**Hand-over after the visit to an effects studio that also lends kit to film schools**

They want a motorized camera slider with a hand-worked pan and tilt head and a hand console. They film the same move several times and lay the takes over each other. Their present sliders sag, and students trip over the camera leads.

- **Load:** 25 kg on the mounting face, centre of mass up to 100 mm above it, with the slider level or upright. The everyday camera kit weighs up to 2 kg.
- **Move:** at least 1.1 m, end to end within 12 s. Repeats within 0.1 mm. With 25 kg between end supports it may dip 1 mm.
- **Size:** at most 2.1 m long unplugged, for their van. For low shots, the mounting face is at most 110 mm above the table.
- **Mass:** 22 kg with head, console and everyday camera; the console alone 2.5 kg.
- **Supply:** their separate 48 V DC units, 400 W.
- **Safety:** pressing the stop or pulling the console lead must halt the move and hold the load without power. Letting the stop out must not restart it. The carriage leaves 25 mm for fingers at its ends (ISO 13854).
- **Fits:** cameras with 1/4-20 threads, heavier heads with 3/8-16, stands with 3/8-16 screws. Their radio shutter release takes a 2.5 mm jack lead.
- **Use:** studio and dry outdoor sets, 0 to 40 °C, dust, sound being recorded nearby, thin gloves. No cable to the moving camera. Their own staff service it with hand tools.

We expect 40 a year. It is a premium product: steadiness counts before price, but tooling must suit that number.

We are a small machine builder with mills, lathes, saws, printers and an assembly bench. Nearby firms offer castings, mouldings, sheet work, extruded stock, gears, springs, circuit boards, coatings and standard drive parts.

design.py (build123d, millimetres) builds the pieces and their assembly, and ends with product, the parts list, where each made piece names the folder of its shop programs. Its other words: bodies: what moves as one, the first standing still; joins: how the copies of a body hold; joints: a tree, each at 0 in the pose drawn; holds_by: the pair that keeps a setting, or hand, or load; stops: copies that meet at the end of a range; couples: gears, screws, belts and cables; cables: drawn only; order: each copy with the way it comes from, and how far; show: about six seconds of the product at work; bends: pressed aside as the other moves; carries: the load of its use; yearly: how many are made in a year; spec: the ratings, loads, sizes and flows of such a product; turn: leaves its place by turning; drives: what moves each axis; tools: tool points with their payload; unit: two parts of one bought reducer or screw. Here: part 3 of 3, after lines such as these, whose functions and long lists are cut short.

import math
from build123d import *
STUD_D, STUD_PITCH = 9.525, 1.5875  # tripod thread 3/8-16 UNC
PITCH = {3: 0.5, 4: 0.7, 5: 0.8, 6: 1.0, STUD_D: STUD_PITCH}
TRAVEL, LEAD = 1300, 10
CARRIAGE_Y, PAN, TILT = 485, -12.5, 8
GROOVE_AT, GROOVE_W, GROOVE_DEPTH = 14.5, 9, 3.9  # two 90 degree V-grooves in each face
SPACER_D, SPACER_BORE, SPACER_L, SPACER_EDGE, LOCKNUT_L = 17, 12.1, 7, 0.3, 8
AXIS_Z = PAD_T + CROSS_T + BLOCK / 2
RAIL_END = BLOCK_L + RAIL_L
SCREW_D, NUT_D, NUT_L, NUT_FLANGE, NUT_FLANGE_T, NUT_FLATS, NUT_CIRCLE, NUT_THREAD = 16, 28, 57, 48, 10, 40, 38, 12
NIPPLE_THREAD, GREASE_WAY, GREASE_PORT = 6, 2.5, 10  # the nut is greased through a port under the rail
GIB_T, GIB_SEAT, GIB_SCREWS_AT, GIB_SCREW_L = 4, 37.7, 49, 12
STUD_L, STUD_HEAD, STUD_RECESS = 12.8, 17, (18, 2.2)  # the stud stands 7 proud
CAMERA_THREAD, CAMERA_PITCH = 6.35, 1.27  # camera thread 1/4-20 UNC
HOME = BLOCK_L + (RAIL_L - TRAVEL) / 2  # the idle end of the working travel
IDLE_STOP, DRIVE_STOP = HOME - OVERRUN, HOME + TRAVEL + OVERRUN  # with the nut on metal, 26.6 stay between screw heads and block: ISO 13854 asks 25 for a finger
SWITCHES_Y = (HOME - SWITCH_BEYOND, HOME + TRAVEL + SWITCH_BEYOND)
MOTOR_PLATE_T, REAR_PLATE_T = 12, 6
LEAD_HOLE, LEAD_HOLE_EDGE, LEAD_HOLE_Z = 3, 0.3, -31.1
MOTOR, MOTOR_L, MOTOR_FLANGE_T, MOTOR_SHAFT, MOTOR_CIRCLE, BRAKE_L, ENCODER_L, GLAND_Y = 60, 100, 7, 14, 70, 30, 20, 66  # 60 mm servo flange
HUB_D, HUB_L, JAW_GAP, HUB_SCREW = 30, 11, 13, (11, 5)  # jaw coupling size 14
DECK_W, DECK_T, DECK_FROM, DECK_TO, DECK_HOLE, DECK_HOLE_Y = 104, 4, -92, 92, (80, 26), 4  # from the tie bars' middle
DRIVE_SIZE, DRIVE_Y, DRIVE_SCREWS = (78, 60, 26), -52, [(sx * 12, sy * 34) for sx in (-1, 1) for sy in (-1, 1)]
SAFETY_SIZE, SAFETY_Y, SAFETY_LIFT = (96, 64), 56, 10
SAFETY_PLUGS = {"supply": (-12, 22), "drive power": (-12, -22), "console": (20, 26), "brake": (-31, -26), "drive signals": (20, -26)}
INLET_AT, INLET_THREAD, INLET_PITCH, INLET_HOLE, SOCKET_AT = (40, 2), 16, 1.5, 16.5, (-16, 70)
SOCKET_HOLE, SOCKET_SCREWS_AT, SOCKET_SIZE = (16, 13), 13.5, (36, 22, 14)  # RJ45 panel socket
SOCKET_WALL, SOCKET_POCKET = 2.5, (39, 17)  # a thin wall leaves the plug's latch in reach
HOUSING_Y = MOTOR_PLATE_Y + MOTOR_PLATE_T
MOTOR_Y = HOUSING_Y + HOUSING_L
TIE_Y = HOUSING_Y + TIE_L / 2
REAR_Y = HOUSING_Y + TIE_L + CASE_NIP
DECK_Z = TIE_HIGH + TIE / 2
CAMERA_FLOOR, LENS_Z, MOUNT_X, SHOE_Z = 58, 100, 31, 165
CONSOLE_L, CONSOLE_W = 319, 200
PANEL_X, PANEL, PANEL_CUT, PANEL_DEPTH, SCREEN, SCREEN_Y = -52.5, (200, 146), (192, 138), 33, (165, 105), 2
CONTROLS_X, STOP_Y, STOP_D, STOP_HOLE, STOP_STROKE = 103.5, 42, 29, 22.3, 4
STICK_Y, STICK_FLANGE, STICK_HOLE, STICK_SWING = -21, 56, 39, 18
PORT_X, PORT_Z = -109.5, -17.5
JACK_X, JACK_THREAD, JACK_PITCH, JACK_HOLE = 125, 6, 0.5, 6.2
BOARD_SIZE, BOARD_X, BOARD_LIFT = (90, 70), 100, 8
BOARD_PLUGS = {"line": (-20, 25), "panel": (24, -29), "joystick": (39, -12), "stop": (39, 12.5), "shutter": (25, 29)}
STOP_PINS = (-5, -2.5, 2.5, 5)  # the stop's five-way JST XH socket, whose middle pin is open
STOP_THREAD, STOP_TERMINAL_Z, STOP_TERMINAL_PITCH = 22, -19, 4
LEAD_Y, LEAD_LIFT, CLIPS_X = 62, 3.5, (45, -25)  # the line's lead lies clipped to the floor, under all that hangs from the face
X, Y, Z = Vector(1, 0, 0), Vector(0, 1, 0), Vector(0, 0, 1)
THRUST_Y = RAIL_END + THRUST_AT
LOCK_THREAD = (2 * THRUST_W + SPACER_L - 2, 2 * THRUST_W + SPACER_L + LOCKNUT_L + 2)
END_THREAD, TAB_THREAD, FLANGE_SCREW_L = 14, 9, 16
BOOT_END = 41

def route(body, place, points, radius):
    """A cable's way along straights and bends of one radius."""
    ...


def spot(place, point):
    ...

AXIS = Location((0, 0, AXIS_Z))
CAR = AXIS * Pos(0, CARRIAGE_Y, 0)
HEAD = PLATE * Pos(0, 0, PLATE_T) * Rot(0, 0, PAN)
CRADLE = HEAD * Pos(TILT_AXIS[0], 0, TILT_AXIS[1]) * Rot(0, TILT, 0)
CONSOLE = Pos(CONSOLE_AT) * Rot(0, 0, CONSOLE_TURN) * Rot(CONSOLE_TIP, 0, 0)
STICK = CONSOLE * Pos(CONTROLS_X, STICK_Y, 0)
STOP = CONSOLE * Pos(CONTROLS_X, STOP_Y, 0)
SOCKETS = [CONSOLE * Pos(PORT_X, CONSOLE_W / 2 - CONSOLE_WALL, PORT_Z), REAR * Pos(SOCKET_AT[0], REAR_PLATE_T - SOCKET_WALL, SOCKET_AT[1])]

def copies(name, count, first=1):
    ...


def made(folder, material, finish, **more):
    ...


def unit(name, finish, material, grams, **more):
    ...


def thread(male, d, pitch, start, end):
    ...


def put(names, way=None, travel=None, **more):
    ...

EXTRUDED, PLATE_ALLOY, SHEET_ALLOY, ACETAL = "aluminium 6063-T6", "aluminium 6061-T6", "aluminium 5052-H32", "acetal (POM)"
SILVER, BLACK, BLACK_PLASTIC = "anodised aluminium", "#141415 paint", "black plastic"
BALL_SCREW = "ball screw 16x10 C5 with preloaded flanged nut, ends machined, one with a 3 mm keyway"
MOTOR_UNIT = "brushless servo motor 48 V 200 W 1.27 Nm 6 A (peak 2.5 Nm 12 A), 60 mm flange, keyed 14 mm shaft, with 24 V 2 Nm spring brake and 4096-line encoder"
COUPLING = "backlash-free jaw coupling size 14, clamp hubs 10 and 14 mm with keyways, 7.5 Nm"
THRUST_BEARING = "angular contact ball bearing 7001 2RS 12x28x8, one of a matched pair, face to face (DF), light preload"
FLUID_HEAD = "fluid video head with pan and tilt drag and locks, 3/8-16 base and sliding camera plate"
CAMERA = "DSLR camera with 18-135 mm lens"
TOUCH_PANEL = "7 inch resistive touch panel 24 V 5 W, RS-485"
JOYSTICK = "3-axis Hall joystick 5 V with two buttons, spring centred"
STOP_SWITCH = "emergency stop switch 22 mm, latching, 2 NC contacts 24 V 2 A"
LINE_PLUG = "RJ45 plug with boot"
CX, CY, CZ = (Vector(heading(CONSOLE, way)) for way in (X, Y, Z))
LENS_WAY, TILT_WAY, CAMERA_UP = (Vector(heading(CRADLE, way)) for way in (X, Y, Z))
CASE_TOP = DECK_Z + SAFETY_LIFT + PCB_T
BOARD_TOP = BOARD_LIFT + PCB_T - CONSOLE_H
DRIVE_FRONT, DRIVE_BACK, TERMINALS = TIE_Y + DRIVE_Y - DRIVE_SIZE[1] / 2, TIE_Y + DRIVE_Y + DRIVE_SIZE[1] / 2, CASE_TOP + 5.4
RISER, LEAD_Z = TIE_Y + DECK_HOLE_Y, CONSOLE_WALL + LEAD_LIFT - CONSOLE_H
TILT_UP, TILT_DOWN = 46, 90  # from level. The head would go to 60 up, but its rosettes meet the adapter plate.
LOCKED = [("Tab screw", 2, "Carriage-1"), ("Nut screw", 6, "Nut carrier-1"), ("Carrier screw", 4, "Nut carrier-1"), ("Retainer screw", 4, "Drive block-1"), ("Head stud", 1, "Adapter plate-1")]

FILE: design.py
def safety_plug(name, z):
    return (SAFETY_PLUGS[name][0], TIE_Y + SAFETY_Y + SAFETY_PLUGS[name][1], z)


def board_plug(name, z=BOARD_TOP + 5):
    return (BOARD_X + BOARD_PLUGS[name][0], BOARD_PLUGS[name][1], z)


def cable(d, finish, place, points, body="frame", radius=None):
    return {"d": d, "finish": finish, "through": route(body, place, points, radius or 3.2 * d)}


def switch_lead(side, y):
    x = side * GROOVE_AT
    return cable(2.2, "black rubber", AXIS, [(x, y + 14, -28.8), (x, RAIL_END - 40, -28.8), (x, RAIL_END - 10, LEAD_HOLE_Z), (x, HOUSING_Y + 8, LEAD_HOLE_Z), (side * 35, HOUSING_Y + 18, LEAD_HOLE_Z),
                                             (side * 35, HOUSING_Y + 18, TERMINALS), (side * 35, DRIVE_FRONT, TERMINALS)])


def stop_wire(k):
    """One wire from its pin of the board's socket to its terminal of the stop switch; each contact has two."""
    x, y, z = board_plug("stop")
    y, high = y + STOP_PINS[k], STOP_TERMINAL_Z - k * STOP_TERMINAL_PITCH
    return cable(1.3, "#d8c030 plastic", CONSOLE, [(x, y, z), (x, y, high), (CONTROLS_X, y, high), (CONTROLS_X, STOP_Y - STOP_THREAD / 2, high)])


product = {
    "name": "Motorized camera slider",
    "yearly": 40,
    "pieces": {
        "Rail": made("rail", EXTRUDED, SILVER),
        "Cross foot": made("cross_foot", PLATE_ALLOY, BLACK),
        "Idle block": made("idle_block", EXTRUDED, BLACK),
        "Drive block": made("drive_block", EXTRUDED, BLACK),
        "Bearing cap": made("bearing_cap", ACETAL, BLACK_PLASTIC),
        "Idle stop tube": made("idle_stop_tube", PLATE_ALLOY, "aluminium"),
        "Drive stop tube": made("drive_stop_tube", PLATE_ALLOY, "aluminium"),
        "Idle buffer": made("buffer", "TPU", "#b0782a plastic"),
        "Drive buffer": made("buffer", "TPU", "#b0782a plastic"),
        "Strip clamp": made("strip_clamp", "mild steel S235", "blackened steel"),
        "Bearing retainer": made("bearing_retainer", "free-cutting steel 11SMnPb30", "blackened steel"),
        "Bearing spacer": made("bearing_spacer", "free-cutting steel 11SMnPb30", "blackened steel"),
        "Hub ring": made("hub_ring", PLATE_ALLOY, "aluminium"),
        "Nut carrier": made("nut_carrier", PLATE_ALLOY, SILVER),
        "Shim": made("shim", "stainless steel 304", "stainless steel"),
        "Carriage": made("carriage", EXTRUDED, SILVER),
        "Top slide": made("top_slide", ACETAL, "white plastic"),
        "Side slide": made("side_slide", ACETAL, "white plastic"),
        "Gib strip": made("gib_strip", "stainless steel 304", "stainless steel"),
        "Deflector": made("deflector", ACETAL, "white plastic"),
        "End plate": made("end_plate", ACETAL, BLACK_PLASTIC),
        "Wiper": made("wiper", "felt", "grey felt"),
        "Groove wiper": made("groove_wiper", "felt", "grey felt"),
        "Keeper tab": made("keeper_tab", "stainless steel 304", "stainless steel"),
        "Adapter plate": made("adapter_plate", PLATE_ALLOY, "aluminium"),
        "Motor plate": made("motor_plate", PLATE_ALLOY, BLACK),
        "Coupling housing": made("coupling_housing", PLATE_ALLOY, SILVER),
        "Tie bar": made("tie_bar", PLATE_ALLOY, "aluminium"),
        "Deck": made("deck", SHEET_ALLOY, "aluminium"),
        "Safety board": made("safety_board", "FR4", "green"),
        "Motor case": made("motor_case", EXTRUDED, BLACK),
        "Rear plate": made("rear_plate", PLATE_ALLOY, BLACK),
        "Console body": made("console_body", EXTRUDED, SILVER),
        "Console face": made("console_face", SHEET_ALLOY, SILVER),
        "Console cap": made("console_cap", "PA12", "#46494d plastic"),
        "Console board": made("console_board", "FR4", "green"),
        "Cover strip": unit("magnetic stainless cover band 14 x 0.2, spring temper", "chrome", "stainless spring steel 301", 34, flexible=True),
        "Magnetic strip": unit("flexible magnetic strip 2 x 1.4", BLACK_PLASTIC, "rubber", 15),
        "Limit switch": unit("magnetic limit switch 24 V 0.1 A, normally closed, trips at 2.5 mT along its length, with lead", BLACK_PLASTIC, "PBT-GF30", 4),
        "Lead tape": unit("self-adhesive aluminium tape 15 x 0.15", "aluminium", "aluminium 1050-H14", 8, flexible=True),
        "Ball screw": unit(BALL_SCREW, "steel", "steel C45", 2290, threads=[thread(True, 12, 1, (0, LOCK_THREAD[0], 0), (0, LOCK_THREAD[1], 0))]),
        "Ball nut": unit(BALL_SCREW, "steel", "bearing steel 100Cr6", 240, threads=[thread(False, 6, PITCH[6], (0, NUT_FLANGE_T / 2, -NUT_FLATS / 2), (0, NUT_FLANGE_T / 2, NIPPLE_THREAD + 1 - NUT_FLATS / 2))]),
        "Grease nipple": unit("funnel grease nipple DIN 3405 A M6", "zinc steel", "steel", 2, threads=[thread(True, 6, PITCH[6], (0, 0, 0), (0, 0, 0.5 - NIPPLE_THREAD))]),
        "Grease plug": unit("rubber blanking plug for a 10 mm hole", "black rubber", "rubber NBR", 0.5),
        "Gib screw": unit("set screw ISO 4026 M5x12 with nylon locking patch", "zinc steel", "steel", 1.5, threads=[thread(True, 5, PITCH[5], (0, 0, 0), (0, 0, -GIB_SCREW_L))]),
        "Foot": unit("self-adhesive rubber foot 30 x 10 x 3", "black rubber", "rubber", 1),
        "Foam strip": unit("self-adhesive EPDM foam strip 4 x 3", "black foam", "foam", 0.3),
        "Cable clip": unit("self-adhesive cable clip for 3.5 mm", "white plastic", "PA6", 0.4),
        "Idle bearing outer": {"bought": "BEARING 6000"},
        "Idle bearing inner": {"bought": "BEARING 6000"},
        "Circlip": unit("circlip DIN 471 10x1", "blackened steel", "spring steel", 0.4, flexible=True),
        "Thrust bearing outer": unit(THRUST_BEARING, "steel", "bearing steel 100Cr6", 15),
        "Thrust bearing inner": unit(THRUST_BEARING, "steel", "bearing steel 100Cr6", 7),
        "Locknut": unit("slotted shaft locknut M12x1, self-locking", "blackened steel", "steel C45", 14, threads=[thread(False, 12, 1, (0, 0, 0), (0, LOCKNUT_L, 0))]),
        "Screw hub": unit(COUPLING, "aluminium", PLATE_ALLOY, 21, threads=[thread(False, 3, 0.5, (HUB_SCREW[0], HUB_L / 2, -0.5), (HUB_SCREW[0], HUB_L / 2, -9))]),
        "Motor hub": unit(COUPLING, "aluminium", PLATE_ALLOY, 19, threads=[thread(False, 3, 0.5, (HUB_SCREW[0], HUB_L / 2, -0.5), (HUB_SCREW[0], HUB_L / 2, -9))]),
        "Spider": unit(COUPLING, "#c0281e plastic", "TPU", 5),
        "Screw key": unit("parallel key DIN 6885 A 3x3x8", "steel", "steel C45", 0.5),
        "Motor key": unit("parallel key DIN 6885 A 5x5x10", "steel", "steel C45", 1.8),
        "Motor stator": unit(MOTOR_UNIT, "black paint", "steel", 950),
        "Motor rotor": unit(MOTOR_UNIT, "steel", "steel", 420),
        "Brake coil": unit(MOTOR_UNIT, "zinc steel", "steel", 330),
        "Brake disc": unit(MOTOR_UNIT, "blackened steel", "steel", 30),
        "Encoder body": unit(MOTOR_UNIT, BLACK_PLASTIC, "PBT-GF30", 35),
        "Encoder disc": unit(MOTOR_UNIT, "aluminium", PLATE_ALLOY, 5),
        "Servo drive": unit("servo drive 48 V, 6 A continuous, 12 A peak, 24 V logic, RS-485, two-channel safe torque off, encoder and limit inputs, two 24 V outputs", "#2c4a7a paint", PLATE_ALLOY, 170),
        "Power inlet": unit("panel plug 48 V 16 A, 2 poles and earth, M16x1.5", "nickel", "brass C360", 25, threads=[thread(True, INLET_THREAD, INLET_PITCH, (0, 0, 0), (0, -14, 0))]),
        "Line socket": unit("RJ45 panel socket with lead", BLACK_PLASTIC, "PVC", 14, threads=[thread(False, 3, 0.5, (x, 0, 0), (x, -9, 0)) for x in (-SOCKET_SCREWS_AT, SOCKET_SCREWS_AT)]),
        "Line plug": unit(LINE_PLUG, "#c9c2ac plastic", "PC", 3),
        "Plug boot": unit(LINE_PLUG, "#d0301c plastic", "PVC", 2),
        "Sleeve": unit("knurled compression limiter M6 for a 9 mm hole in 4 mm of plastic", "zinc steel", "steel", 1),
        "End plate screw": unit("flanged button head screw ISO 7380-2 M6x16", "zinc steel", "steel", 5, threads=[thread(True, 6, PITCH[6], (0, 0, 0), (0, 0, -FLANGE_SCREW_L))]),
        "Slot nut": unit("flat T-slot nut M6, 12 x 16, for 8 mm slots", "zinc steel", "steel", 7, threads=[thread(False, 6, 1, (0, 0, 2), (0, 0, -4.1))]),
        "Head stud": unit("flat head tripod screw 3/8-16 UNC", "stainless steel", "stainless steel 304", 9, threads=[thread(True, STUD_D, STUD_PITCH, (0, 0, 0), (0, 0, STUD_L))]),
        "Foot screw": unit("flat head tripod screw 3/8-16 UNC", "stainless steel", "stainless steel 304", 9, threads=[thread(True, STUD_D, STUD_PITCH, (0, 0, 0), (0, 0, STUD_L))]),
        "Head base": unit(FLUID_HEAD, "#1e1e20 paint", "aluminium A380", 110, threads=[thread(False, STUD_D, STUD_PITCH, (0, 0, 0), (0, 0, 10))]),
        "Head yoke": unit(FLUID_HEAD, "#1e1e20 paint", "aluminium A380", 600),
        "Head cradle": unit(FLUID_HEAD, "#1e1e20 paint", "aluminium A380", 540),
        "Drag knob": unit(FLUID_HEAD, "#2e2f32 plastic", "ABS", 25),
        "Rosette insert": unit(FLUID_HEAD, "brass", "brass C360", 4),
        "Camera plate": unit(FLUID_HEAD, "#161618 paint", "aluminium A380", 110, threads=[thread(True, CAMERA_THREAD, CAMERA_PITCH, (0, 0, CAMERA_FLOOR), (0, 0, CAMERA_FLOOR + 5))]),
        "Camera": unit(CAMERA, "#222326 plastic", "PC", 755, threads=[thread(False, CAMERA_THREAD, CAMERA_PITCH, (0, 0, CAMERA_FLOOR), (0, 0, CAMERA_FLOOR + 7))]),
        "Lens": unit(CAMERA, "#1a1a1c plastic", "PC", 430),
        "Lens glass": unit(CAMERA, "#5a4526 plastic", "glass", 25),
        "Receiver": unit("radio shutter receiver with its own cell", "#2a2b28 plastic", "ABS", 45),
        "Touch panel": unit(TOUCH_PANEL, "#3c3e41 plastic", "PC-ABS", 560),
        "Screen": unit(TOUCH_PANEL, "#08080a plastic", "PET", 25),
        "Panel clamp": unit("panel fixing clamp M4", "zinc steel", "steel", 5, threads=[thread(False, 4, 0.7, (0, 0, 3), (0, 0, -3))]),
        "Joystick base": unit(JOYSTICK, "#1c1c1e plastic", "PA6-GF30", 55),
        "Joystick": unit(JOYSTICK, "#2e3033 plastic", "PA6-GF30", 40),
        "Stop body": unit(STOP_SWITCH, "#e2d83c plastic", "PA6", 18, threads=[thread(True, STOP_THREAD, 1, (0, 0, 0), (0, 0, -34))]),
        "Stop button": unit(STOP_SWITCH, "#c8302a plastic", "PA6", 6),
        "Stop nut": unit("ring nut M22x1", BLACK_PLASTIC, "PA6", 2, threads=[thread(False, STOP_THREAD, 1, (0, 0, 0), (0, 0, -5))]),
        "Shutter jack": unit("2.5 mm three-pole panel jack M6x0.5", "nickel", "brass C360", 3, threads=[thread(True, JACK_THREAD, JACK_PITCH, (0, 0, 0), (0, -14, 0))]),
        "Cap seal": {"bought": "ORING 42x1.5"},
        "Inlet nut": {"bought": "ISO4035 M16x1.5"},
        "Jack nut": {"bought": "ISO4035 M6x0.5"},
        "Joystick nut": {"bought": "ISO10511 M3"},
        "Switch magnet": {"bought": "MAGNET 6x3"},
        "Dowel": {"bought": "ISO2338 4x10"},
        "Deck standoff": {"bought": "STANDOFF M3x10"},
        "Console standoff": {"bought": "STANDOFF M3x8"},
        "Strip screw": {"bought": "ISO10642 M4x12", "finish": "blackened steel"},
        "Joystick screw": {"bought": "ISO10642 M3x10", "finish": "blackened steel"},
        **{name: {"bought": size, "finish": "zinc steel"} for name, size in {
            "Switch screw": "ISO7380 M3x8", "Idle block screw": "ISO4762 M6x40", "Drive block screw": "ISO4762 M6x55", "Retainer screw": "ISO4762 M4x16", "Nut screw": "ISO4762 M5x20",
            "Carrier screw": "ISO7380 M5x12", "Head lock screw": "ISO4026 M5x6", "Tab screw": "ISO7380 M3x12", "Plate screw": "ISO7380 M6x10", "Plate pin": "ISO7380 M6x10",
            "Hub screw": "ISO4762 M3x12", "Housing screw": "ISO4762 M5x16", "Motor screw": "ISO4762 M5x16", "Tie screw": "ISO7380 M6x25", "Deck screw": "ISO7380 M4x12",
            "Drive screw": "ISO7380 M4x6", "Board screw": "ISO7380 M3x8", "Rear screw": "ISO7380 M6x16", "Socket screw": "ISO7380 M3x8",
            "Cap screw": "ISO4762 M4x12", "Panel screw": "ISO4026 M4x16"}.items()},
    },

    "bodies": {
        "frame": ["Rail-1"],
        "carriage": ["Carriage-1", "Nut carrier-1", "Ball nut-1", "Adapter plate-1", "Head stud-1", "Head base-1", *copies("Nut screw", 6), *copies("Switch magnet", 2), *copies("Dowel", 2), *copies("Carrier screw", 4),
                     *copies("Top slide", 4), *copies("Side slide", 2), *copies("Gib strip", 2), *copies("Gib screw", 4), *copies("Deflector", 2), *copies("End plate", 2), *copies("End plate screw", 4),
                     *copies("Sleeve", 4), *copies("Wiper", 2), *copies("Keeper tab", 2), *copies("Tab screw", 2), *copies("Slot nut", 4), *copies("Plate screw", 4),
                     "Shim-1", "Plate pin-1", "Grease nipple-1", *copies("Groove wiper", 6), *copies("Head lock screw", 3)],
        "screw": ["Ball screw-1", "Idle bearing inner-1", "Circlip-1", *copies("Thrust bearing inner", 2), "Bearing spacer-1", "Locknut-1", "Screw hub-1", "Motor hub-1", "Spider-1", "Screw key-1", "Motor key-1", "Hub ring-1", *copies("Hub screw", 2),
                  "Motor rotor-1", "Brake disc-1", "Encoder disc-1"],
        "yoke": ["Head yoke-1"],
        "cradle": ["Head cradle-1", "Drag knob-1", *copies("Rosette insert", 2), "Camera plate-1", "Camera-1", "Lens-1", "Lens glass-1", "Receiver-1"],
        "stick": ["Joystick-1"],
        "button": ["Stop button-1"],
    },
    "joins": [
        *[[name, "Rail-1", "glue"] for name in copies("Magnetic strip", 2)],
        *[[name, "Nut carrier-1", "glue"] for name in copies("Switch magnet", 2)],
        *[[name, "Nut carrier-1", "press"] for name in copies("Dowel", 2)],
        *[[name, f"End plate-{k // 2 + 1}", "press"] for k, name in enumerate(copies("Sleeve", 4))],
        *[[name, tapped_piece, "glue"] for screw, count, tapped_piece in LOCKED for name in copies(screw, count)],  # thread locker
        *[[name, f"Cross foot-{k // 2 + 1}", "glue"] for k, name in enumerate(copies("Foot", 4))],
        *[[name, "Console body-1", "glue"] for name in copies("Cable clip", 2)],
        *[[name, cap, "glue"] for name, cap in zip(copies("Foam strip", 2), copies("Console cap", 2))],
        *[[name, "Deck-1", "press"] for name in copies("Deck standoff", 4)],
        *[[name, "Console body-1", "press"] for name in copies("Console standoff", 4)],
        ["Cap seal-1", "Bearing cap-1", "press"], ["Cap seal-1", "Idle block-1", "press"],  # the O-ring holds the cap
        *[[f"{end} stop tube-1", f"{end} {other}-1", "glue"] for end in ("Idle", "Drive") for other in ("block", "buffer")],
        ["Lead tape-1", "Rail-1", "glue"], ["Grease plug-1", "Rail-1", "press"],
        ["Idle bearing inner-1", "Ball screw-1", "press"], ["Circlip-1", "Ball screw-1", "snap"],
        ["Screw hub-1", "Ball screw-1", "clamp"], ["Motor hub-1", "Motor rotor-1", "clamp"],
        ["Screw key-1", "Ball screw-1", "press"], ["Motor key-1", "Motor rotor-1", "press"], ["Hub ring-1", "Motor rotor-1", "glue"],  # retaining compound
        ["Receiver-1", "Camera-1", "press"],  # its thumb wheel clamps it in the shoe
        ["Line plug-1", "Line socket-1", "snap"], ["Line plug-2", "Line socket-2", "snap"],
        ["Screen-1", "Touch panel-1", "glue"], ["Lens glass-1", "Lens-1", "glue"], *[[name, "Head cradle-1", "press"] for name in ("Drag knob-1", *copies("Rosette insert", 2))],
    ],
    "joints": [
        # The slide runs from buffer to buffer. The controller keeps to the 1300 in the middle; past a limit switch it brakes at 2 m/s2, which takes 4.9 of the 6 that are left.
        {"name": "travel", "type": "slide", "on": "frame", "moves": "carriage", "at": spot(CAR, (0, 0, 0)), "axis": [0, 1, 0], "range": [IDLE_STOP - CARRIAGE_Y, DRIVE_STOP - CARRIAGE_Y]},
        {"name": "screw", "type": "hinge", "on": "frame", "moves": "screw", "at": [0, THRUST_Y, AXIS_Z], "axis": [0, 1, 0]},
        # Drag and locks of the head, the joystick's springs and the stop's latch lie inside their units
        {"name": "pan", "type": "hinge", "on": "carriage", "moves": "yoke", "at": spot(HEAD, (0, 0, 0)), "axis": [0, 0, 1], "holds_by": ["Head base-1", "Head yoke-1"]},
        {"name": "tilt", "type": "hinge", "on": "yoke", "moves": "cradle", "at": spot(CRADLE, (0, 0, 0)), "axis": list(TILT_WAY), "range": [-TILT_UP - TILT, TILT_DOWN - TILT], "holds_by": ["Head yoke-1", "Head cradle-1"]},
        {"name": "joystick", "type": "ball", "on": "frame", "moves": "stick", "at": spot(STICK, (0, 0, 0)), "axis": list(CZ), "range": {"tilt": [-STICK_SWING, STICK_SWING], "lean": [-STICK_SWING, STICK_SWING], "turn": [-30, 30]},
         "holds_by": ["Joystick base-1", "Joystick-1"]},
        {"name": "stop", "type": "slide", "on": "frame", "moves": "button", "at": spot(STOP, (0, 0, 0)), "axis": list(-CZ), "range": [0, STOP_STROKE], "holds_by": ["Stop body-1", "Stop button-1"]},
    ],
    "stops": [{"joint": "travel", "at": IDLE_STOP - CARRIAGE_Y, "between": ["Ball nut-1", "Idle buffer-1"]}, {"joint": "travel", "at": DRIVE_STOP - CARRIAGE_Y, "between": ["Ball nut-1", "Drive buffer-1"]}],
    "couples": [{"follows": "screw", "drive": "travel", "ratio": -360 / LEAD, "between": ["Ball screw-1", "Ball nut-1"], "unit": True}],
    # 1.27 Nm rated and 2.5 Nm peak on a 10 mm lead at 90%; 840 rpm stays under the 980 that the screw's longest free span allows.
    # Upright, 25 kg and the carriage weigh 270 N, the slides rub with up to 350 N, and a ramp of 0.5 m/s2 takes 35 N. The brake holds 1,250 N.
    "drives": [{"joint": "travel", "by": ["Motor stator-1", "Motor rotor-1"], "rated": 710, "peak": 1400, "speed": 140, "brake": True}],
    # On a table its cross feet hold 25 kg up to 189 off centre; loads that hang out further, and upright use, need stands in the threads under both blocks.
    "tools": [{"on": "Adapter plate-1", "at": spot(HEAD, (0, 0, 0)), "payload_kg": 25}],
    "carries": [{"on": ["Adapter plate-1"], "newtons": 245}],
    "bends": [["Cover strip-1", name] for name in ("Nut carrier-1", *copies("Deflector", 2), *copies("End plate", 2))],
    # Supply rails
    #   48 V, 6.4 A while the motor gives its peak: outside mains unit -> power inlet -> fuse F1, 10 A -> servo drive. No contact switches it.
    #     It is extra-low voltage, so no metal needs an earth. The mains unit is a box of its own, and is left out.
    #   24 V, 0.75 A: converter U1 on the safety board -> drive logic, brake, and through fuse F2 the console and the relay coils.
    #   5 V, 0.1 A: regulator U1 on the console board -> controller, transceiver, bus bias, joystick.
    # Loads and inputs
    #   Motor: servo drive, 4 x 1 mm2 lead. Encoder: the drive's encoder input, shielded lead. Limit switches: the drive's inputs, one lead each.
    #   Brake, 0.3 A: transistor Q2 on the safety board, fed through K1 and K2 in series, so it closes when either drops; a zener diode makes it close fast.
    #   Stop button: each of its two contacts feeds one force-guided relay, K1 or K2, through the console line. Each relay feeds one safe-torque-off input of the drive,
    #     which cuts the motor's current and tells the panel. The relays hold themselves, so they stay off when the button is let out.
    #   Reset: a key on the panel makes the drive give a pulse, which reaches the coils only through the break contacts of both relays: a welded one bars the start.
    #   Touch panel: 24 V and RS-485 from the console board. Joystick: the controller's analogue inputs. Shutter jack: two optocouplers.
    # No two sockets of the console board have the same number of pins: shutter 3, panel 4, stop 5, joystick 7, line 8.
    # The two leads from the rear plate lie in loops, so that the plate comes 150 off the case before they are unplugged.
    # The leads of panel, joystick and stop slide in with the console's face, and are plugged in through the open end.
    "cables": [
        cable(5, "black rubber", AXIS, [(INLET_AT[0], REAR_Y + REAR_PLATE_T - 14, INLET_AT[1]), (INLET_AT[0], REAR_Y - 20, INLET_AT[1]), (49, REAR_Y - 50, -14), (49, REAR_Y - 100, -14), (49, REAR_Y - 100, 17),
                                        (49, REAR_Y - 14, 17), (20, REAR_Y - 14, 17), (SAFETY_PLUGS["supply"][0], REAR_Y - 8, TERMINALS), safety_plug("supply", TERMINALS)], radius=15),
        cable(6, "black rubber", AXIS, [safety_plug("drive power", TERMINALS), (SAFETY_PLUGS["drive power"][0], DRIVE_BACK, TERMINALS)]),
        cable(6, "#d9741c plastic", AXIS, [(0, MOTOR_Y + GLAND_Y, MOTOR / 2 + 4), (0, MOTOR_Y + GLAND_Y, TERMINALS + 2), (0, DRIVE_BACK, TERMINALS + 2)]),
        cable(4, "#3d8a4a plastic", AXIS, [(22, MOTOR_Y + MOTOR_L + BRAKE_L + ENCODER_L / 2, 0), (35.5, MOTOR_Y + MOTOR_L + BRAKE_L + ENCODER_L / 2, 0), (35.5, RISER, 0), (35.5, RISER, TERMINALS), (35.5, DRIVE_BACK, TERMINALS)]),
        cable(2.6, "black rubber", AXIS, [(-28, MOTOR_Y + MOTOR_L + BRAKE_L / 2, 0), (-37, MOTOR_Y + MOTOR_L + BRAKE_L / 2, 0), (-37, RISER, 0), (-37, RISER, 68), safety_plug("brake", 68), safety_plug("brake", CASE_TOP + 5)]),
        cable(3.5, "grey plastic", AXIS, [safety_plug("drive signals", CASE_TOP + 5), safety_plug("drive signals", 78), (SAFETY_PLUGS["drive signals"][0], DRIVE_BACK - 8, 78),
                                          (SAFETY_PLUGS["drive signals"][0], DRIVE_BACK - 8, DECK_Z + DECK_T + DRIVE_SIZE[2])]),
        cable(3.5, "grey plastic", AXIS, [safety_plug("console", CASE_TOP + 5), safety_plug("console", SOCKET_AT[1]), (10, TIE_Y + 55, SOCKET_AT[1]), (10, TIE_Y, SOCKET_AT[1]),
                                          (SOCKET_AT[0], TIE_Y, SOCKET_AT[1]), (SOCKET_AT[0], REAR_Y + REAR_PLATE_T - SOCKET_WALL - SOCKET_SIZE[1], SOCKET_AT[1])]),
        *[switch_lead(side, y) for side, y in zip((-1, 1), SWITCHES_Y)],
        cable(5.5, "#a9a9a4 plastic", Location(), [spot(SOCKETS[0], (0, BOOT_END, 0)), spot(SOCKETS[0], (0, BOOT_END + 19, 0)), spot(CONSOLE, (PORT_X + 75, 148, -110)), (-540, 640, 3), (-520, 700, 3), (-330, 735, 3), (-150, 880, 3), (-150, REAR_Y + 180, 3),
                                                   (SOCKET_AT[0], REAR_Y + 180, 3), spot(SOCKETS[1], (0, 110, 0)), spot(SOCKETS[1], (0, BOOT_END, 0))], radius=17),
        cable(3.5, "grey plastic", CONSOLE, [(board_plug("line")[0], BOARD_SIZE[1] / 2, BOARD_TOP + 3), (board_plug("line")[0], LEAD_Y, LEAD_Z), (PORT_X + 60, LEAD_Y, LEAD_Z), (PORT_X + 38, 86, PORT_Z),
                                             (PORT_X + SOCKET_SIZE[0] / 2, 86, PORT_Z)]),
        cable(3, "grey plastic", CONSOLE, [board_plug("panel"), board_plug("panel", -30), (PANEL_X + PANEL_CUT[0] / 2 - 0.5, board_plug("panel")[1], -30)]),
        cable(3, "black rubber", CONSOLE, [board_plug("joystick"), board_plug("joystick", -18), (CONTROLS_X + 18.6, STICK_Y + 4.7, -18)]),
        *[stop_wire(k) for k in range(len(STOP_PINS))],
        cable(2.5, "black rubber", CONSOLE, [board_plug("shutter"), board_plug("shutter", PORT_Z), (JACK_X, CONSOLE_W / 2 - 14, PORT_Z)]),
        cable(3.2, "black rubber", CRADLE, [(2, -21, SHOE_Z + 20), (7, -21, SHOE_Z + 19), (16, -19, 173), (48, -4, 169), (70, 6, 154), (94, 9, 141), (137, 12, 139), (128, 44, 117), (60, 66, 100), (0, 80, 95), (0, 62, 95)], "cradle", 10),
    ],
    "order": [
        put("Rail-1"),
        put(copies("Magnetic strip", 2), Z, 5),
        put(copies("Limit switch", 2), -Z, 8),
        put(copies("Switch screw", 2), -Z, 12),
        put("Lead tape-1", -Z, 5),
        {"group": "spindle", "steps": [put(["Ball screw-1", "Ball nut-1"]), put("Grease nipple-1", -Z, 10), put("Nut carrier-1", -Y, CARRIAGE_Y + 40),
                                       put(copies("Nut screw", 6), Y, 25), put(copies("Switch magnet", 2), -Z, 5), put(copies("Dowel", 2), Z, 12)]},
        put("@spindle", -Y, RAIL_END + 80),
        put("Grease plug-1", -Z, 8),
        {"group": "drive end", "steps": [put("Drive block-1"), put("Drive stop tube-1", -Y, 10), put("Drive buffer-1", -Y, 12)]},
        put("@drive end", Y, 140),
        put(["Thrust bearing outer-1", "Thrust bearing inner-1"], Y, 55),
        put(["Thrust bearing outer-2", "Thrust bearing inner-2"], Y, 45),
        put("Bearing retainer-1", Y, 40),
        put(copies("Retainer screw", 4), Y, 30),
        put("Bearing spacer-1", Y, 40),
        put("Locknut-1", Y, 30),
        put("Motor plate-1", Y, 35),
        put(copies("Drive block screw", 4), Y, 65),
        {"group": "idle end", "steps": [put("Idle block-1"), put("Idle stop tube-1", Y, 10), put("Idle buffer-1", Y, 12)]},
        put("@idle end", -Y, 120),
        put(copies("Idle block screw", 4), -Y, 50),  # finger-tight, until the screw is in line
        put(["Idle bearing outer-1", "Idle bearing inner-1"], -Y, 30),
        put("Circlip-1", -Y, 20),
        {"group": "cap", "steps": [put("Bearing cap-1"), put("Cap seal-1", Y, 8)]},
        put("@cap", -Y, 10),
        put("Cover strip-1", Z, 20),
        put("Shim-1", Z, 10),
        put("Carriage-1", Z, 50),
        put(copies("Top slide", 2), -Y, 55),
        put(copies("Top slide", 2, 3), Y, 55),
        *[put(f"Side slide-{k + 1}", path=[[0, -155, 0], [side * 30, 0, 0]]) for k, side in enumerate((1, -1))],
        put(copies("Gib strip", 2), -Y, 155),
        put("Deflector-1", -Y, 15),
        put("Deflector-2", Y, 15),
        put(copies("Strip clamp", 2), Z, 10),  # the deflectors have laid the strip's wave; it is drawn flat with 20 N and clamped
        put(copies("Strip screw", 4), Z, 15),
        put(copies("Gib screw", 2), X, 18),
        put(copies("Gib screw", 2, 3), -X, 18),
        # With the gibs set to 50 N a side, the carriage is run to the drive end. There the screw places the nut: the shim is peeled to suit, and the carrier screws are tightened.
        # Then it is run to the idle end, which centres the idle block, and that block's screws are tightened.
        put(copies("Carrier screw", 4), Z, 15),
        # The head is locked on its plate from below. The plate is slid into the T-slots, and the head is panned to let the driver at each corner screw.
        {"group": "plate", "steps": [
            put("Adapter plate-1"), put("Head stud-1", -Z, 18), put(copies("Plate screw", 4), Z, 15), put(copies("Slot nut", 4), -Z, 10),
            put(["Head base-1", "Head yoke-1", "Head cradle-1", "Drag knob-1", *copies("Rosette insert", 2), "Camera plate-1"], Z, 20), put(copies("Head lock screw", 3), -Z, 12)]},
        put("@plate", Y, 115),
        put("Plate pin-1", Z, 15),
        *[step for k, way in enumerate((-Y, Y)) for step in (
            put(copies("Groove wiper", 3, 3 * k + 1), way, 8), put(f"End plate-{k + 1}", path=[list(way * 40), [0, 0, 50]]), put(copies("Sleeve", 2, 2 * k + 1), way, 8),
            put(copies("End plate screw", 2, 2 * k + 1), way, 20), put(f"Wiper-{k + 1}", way, 8), put(f"Keeper tab-{k + 1}", way, 8), put(f"Tab screw-{k + 1}", way, 15))],
        put("Screw key-1", -X, 5),
        put(["Screw hub-1", "Spider-1", "Motor hub-1"], Y, 20),
        put("Hub screw-1", Z, 20),
        put("Coupling housing-1", Y, 45),
        put(copies("Housing screw", 4), Y, 20),
        {"group": "motor", "steps": [put(["Motor stator-1", "Motor rotor-1", "Brake coil-1", "Brake disc-1", "Encoder body-1", "Encoder disc-1"]), put("Hub ring-1", -Y, 30), put("Motor key-1", X, 6)]},
        put("@motor", Y, 40),
        put(copies("Motor screw", 4), Y, 110),
        put("Hub screw-2", Z, 40),
        put(copies("Tie bar", 4), Y, 20),
        put(copies("Tie screw", 4), -Y, 30),
        {"group": "deck", "steps": [put("Deck-1"), put(copies("Deck standoff", 4), -Z, 12)]},
        put("@deck", Z, 15),
        put(copies("Deck screw", 4), Z, 15),
        put("Servo drive-1", Z, 15),
        put(copies("Drive screw", 4), Z, 35),
        put("Safety board-1", Z, 15),
        put(copies("Board screw", 4), Z, 10),
        put("Motor case-1", Y, 250),
        {"group": "rear", "steps": [put("Rear plate-1"), put("Power inlet-1", Y, 18), put("Inlet nut-1", -Y, 12), put("Line socket-2", -Y, 10), put(copies("Socket screw", 2, 3), Y, 12)]},
        put("@rear", Y, 30),
        put(copies("Rear screw", 4), Y, 20),
        put(copies("Cross foot", 2), -Z, 10),
        put(copies("Foot screw", 2), -Z, 20),
        put(copies("Foot", 4), -Z, 5),
        put(["Camera-1", "Lens-1", "Lens glass-1"], CAMERA_UP, 15),  # in use the plate is screwed to the camera and slid into the head
        put("Receiver-1", -LENS_WAY, 30),
        {"group": "face", "steps": [
            put("Console face-1"), put(["Touch panel-1", "Screen-1"], CZ, 40), put(copies("Panel clamp", 2), -CX, 8), put(copies("Panel clamp", 2, 3), CX, 8), put(copies("Panel screw", 4), -CZ, 20),
            put(["Joystick base-1", "Joystick-1"], CZ, 30), put(copies("Joystick screw", 4), CZ, 12), put(copies("Joystick nut", 4), -CZ, 8),
            put(["Stop body-1", "Stop button-1"], CZ, 40), put("Stop nut-1", -CZ, 40)]},
        *[{"group": f"console cap {k}", "steps": [put(f"Console cap-{k}"), put(f"Foam strip-{k}", way, 8)]} for k, way in ((1, -CX), (2, CX))],
        {"group": "console", "steps": [
            put("Console body-1"), put(copies("Console standoff", 4), -CZ, 10), put("Console board-1", CZ, 60), put(copies("Board screw", 4, 5), CZ, 10), put("Line socket-1", -CY, 30),
            put(copies("Socket screw", 2), CY, 12), put("Shutter jack-1", CY, 18), put("Jack nut-1", -CY, 15), put(copies("Cable clip", 2), CZ, 60), put("@face", -CX, CONSOLE_L + 5),
            put("@console cap 1", CX, 10), put(copies("Cap screw", 4), CX, 30), put("@console cap 2", -CX, 10), put(copies("Cap screw", 4, 5), -CX, 30)]},
        put("@console", Z, 50),
        put(["Line plug-1", "Plug boot-1"], CY, 20),
        put(["Line plug-2", "Plug boot-2"], Y, 20),
    ],
    "show": [
        {"move": {"pan": 12, "tilt": -8}, "seconds": 0.8},
        {"move": {"joystick.lean": 15}, "seconds": 0.2},
        {"move": {"travel": HOME + TRAVEL - CARRIAGE_Y}, "seconds": 2.2},
        {"move": {"joystick.lean": -15, "pan": -35, "tilt": 12}, "seconds": 0.7},
        {"move": {"travel": HOME - CARRIAGE_Y}, "seconds": 2.8},
        {"move": {"joystick.lean": 0}, "seconds": 0.2},
    ],
    "spec": {"grams": 19300, "volts": 48, "watts": 400, "mates": [["Camera plate-1", "1/4-20"]]},
}
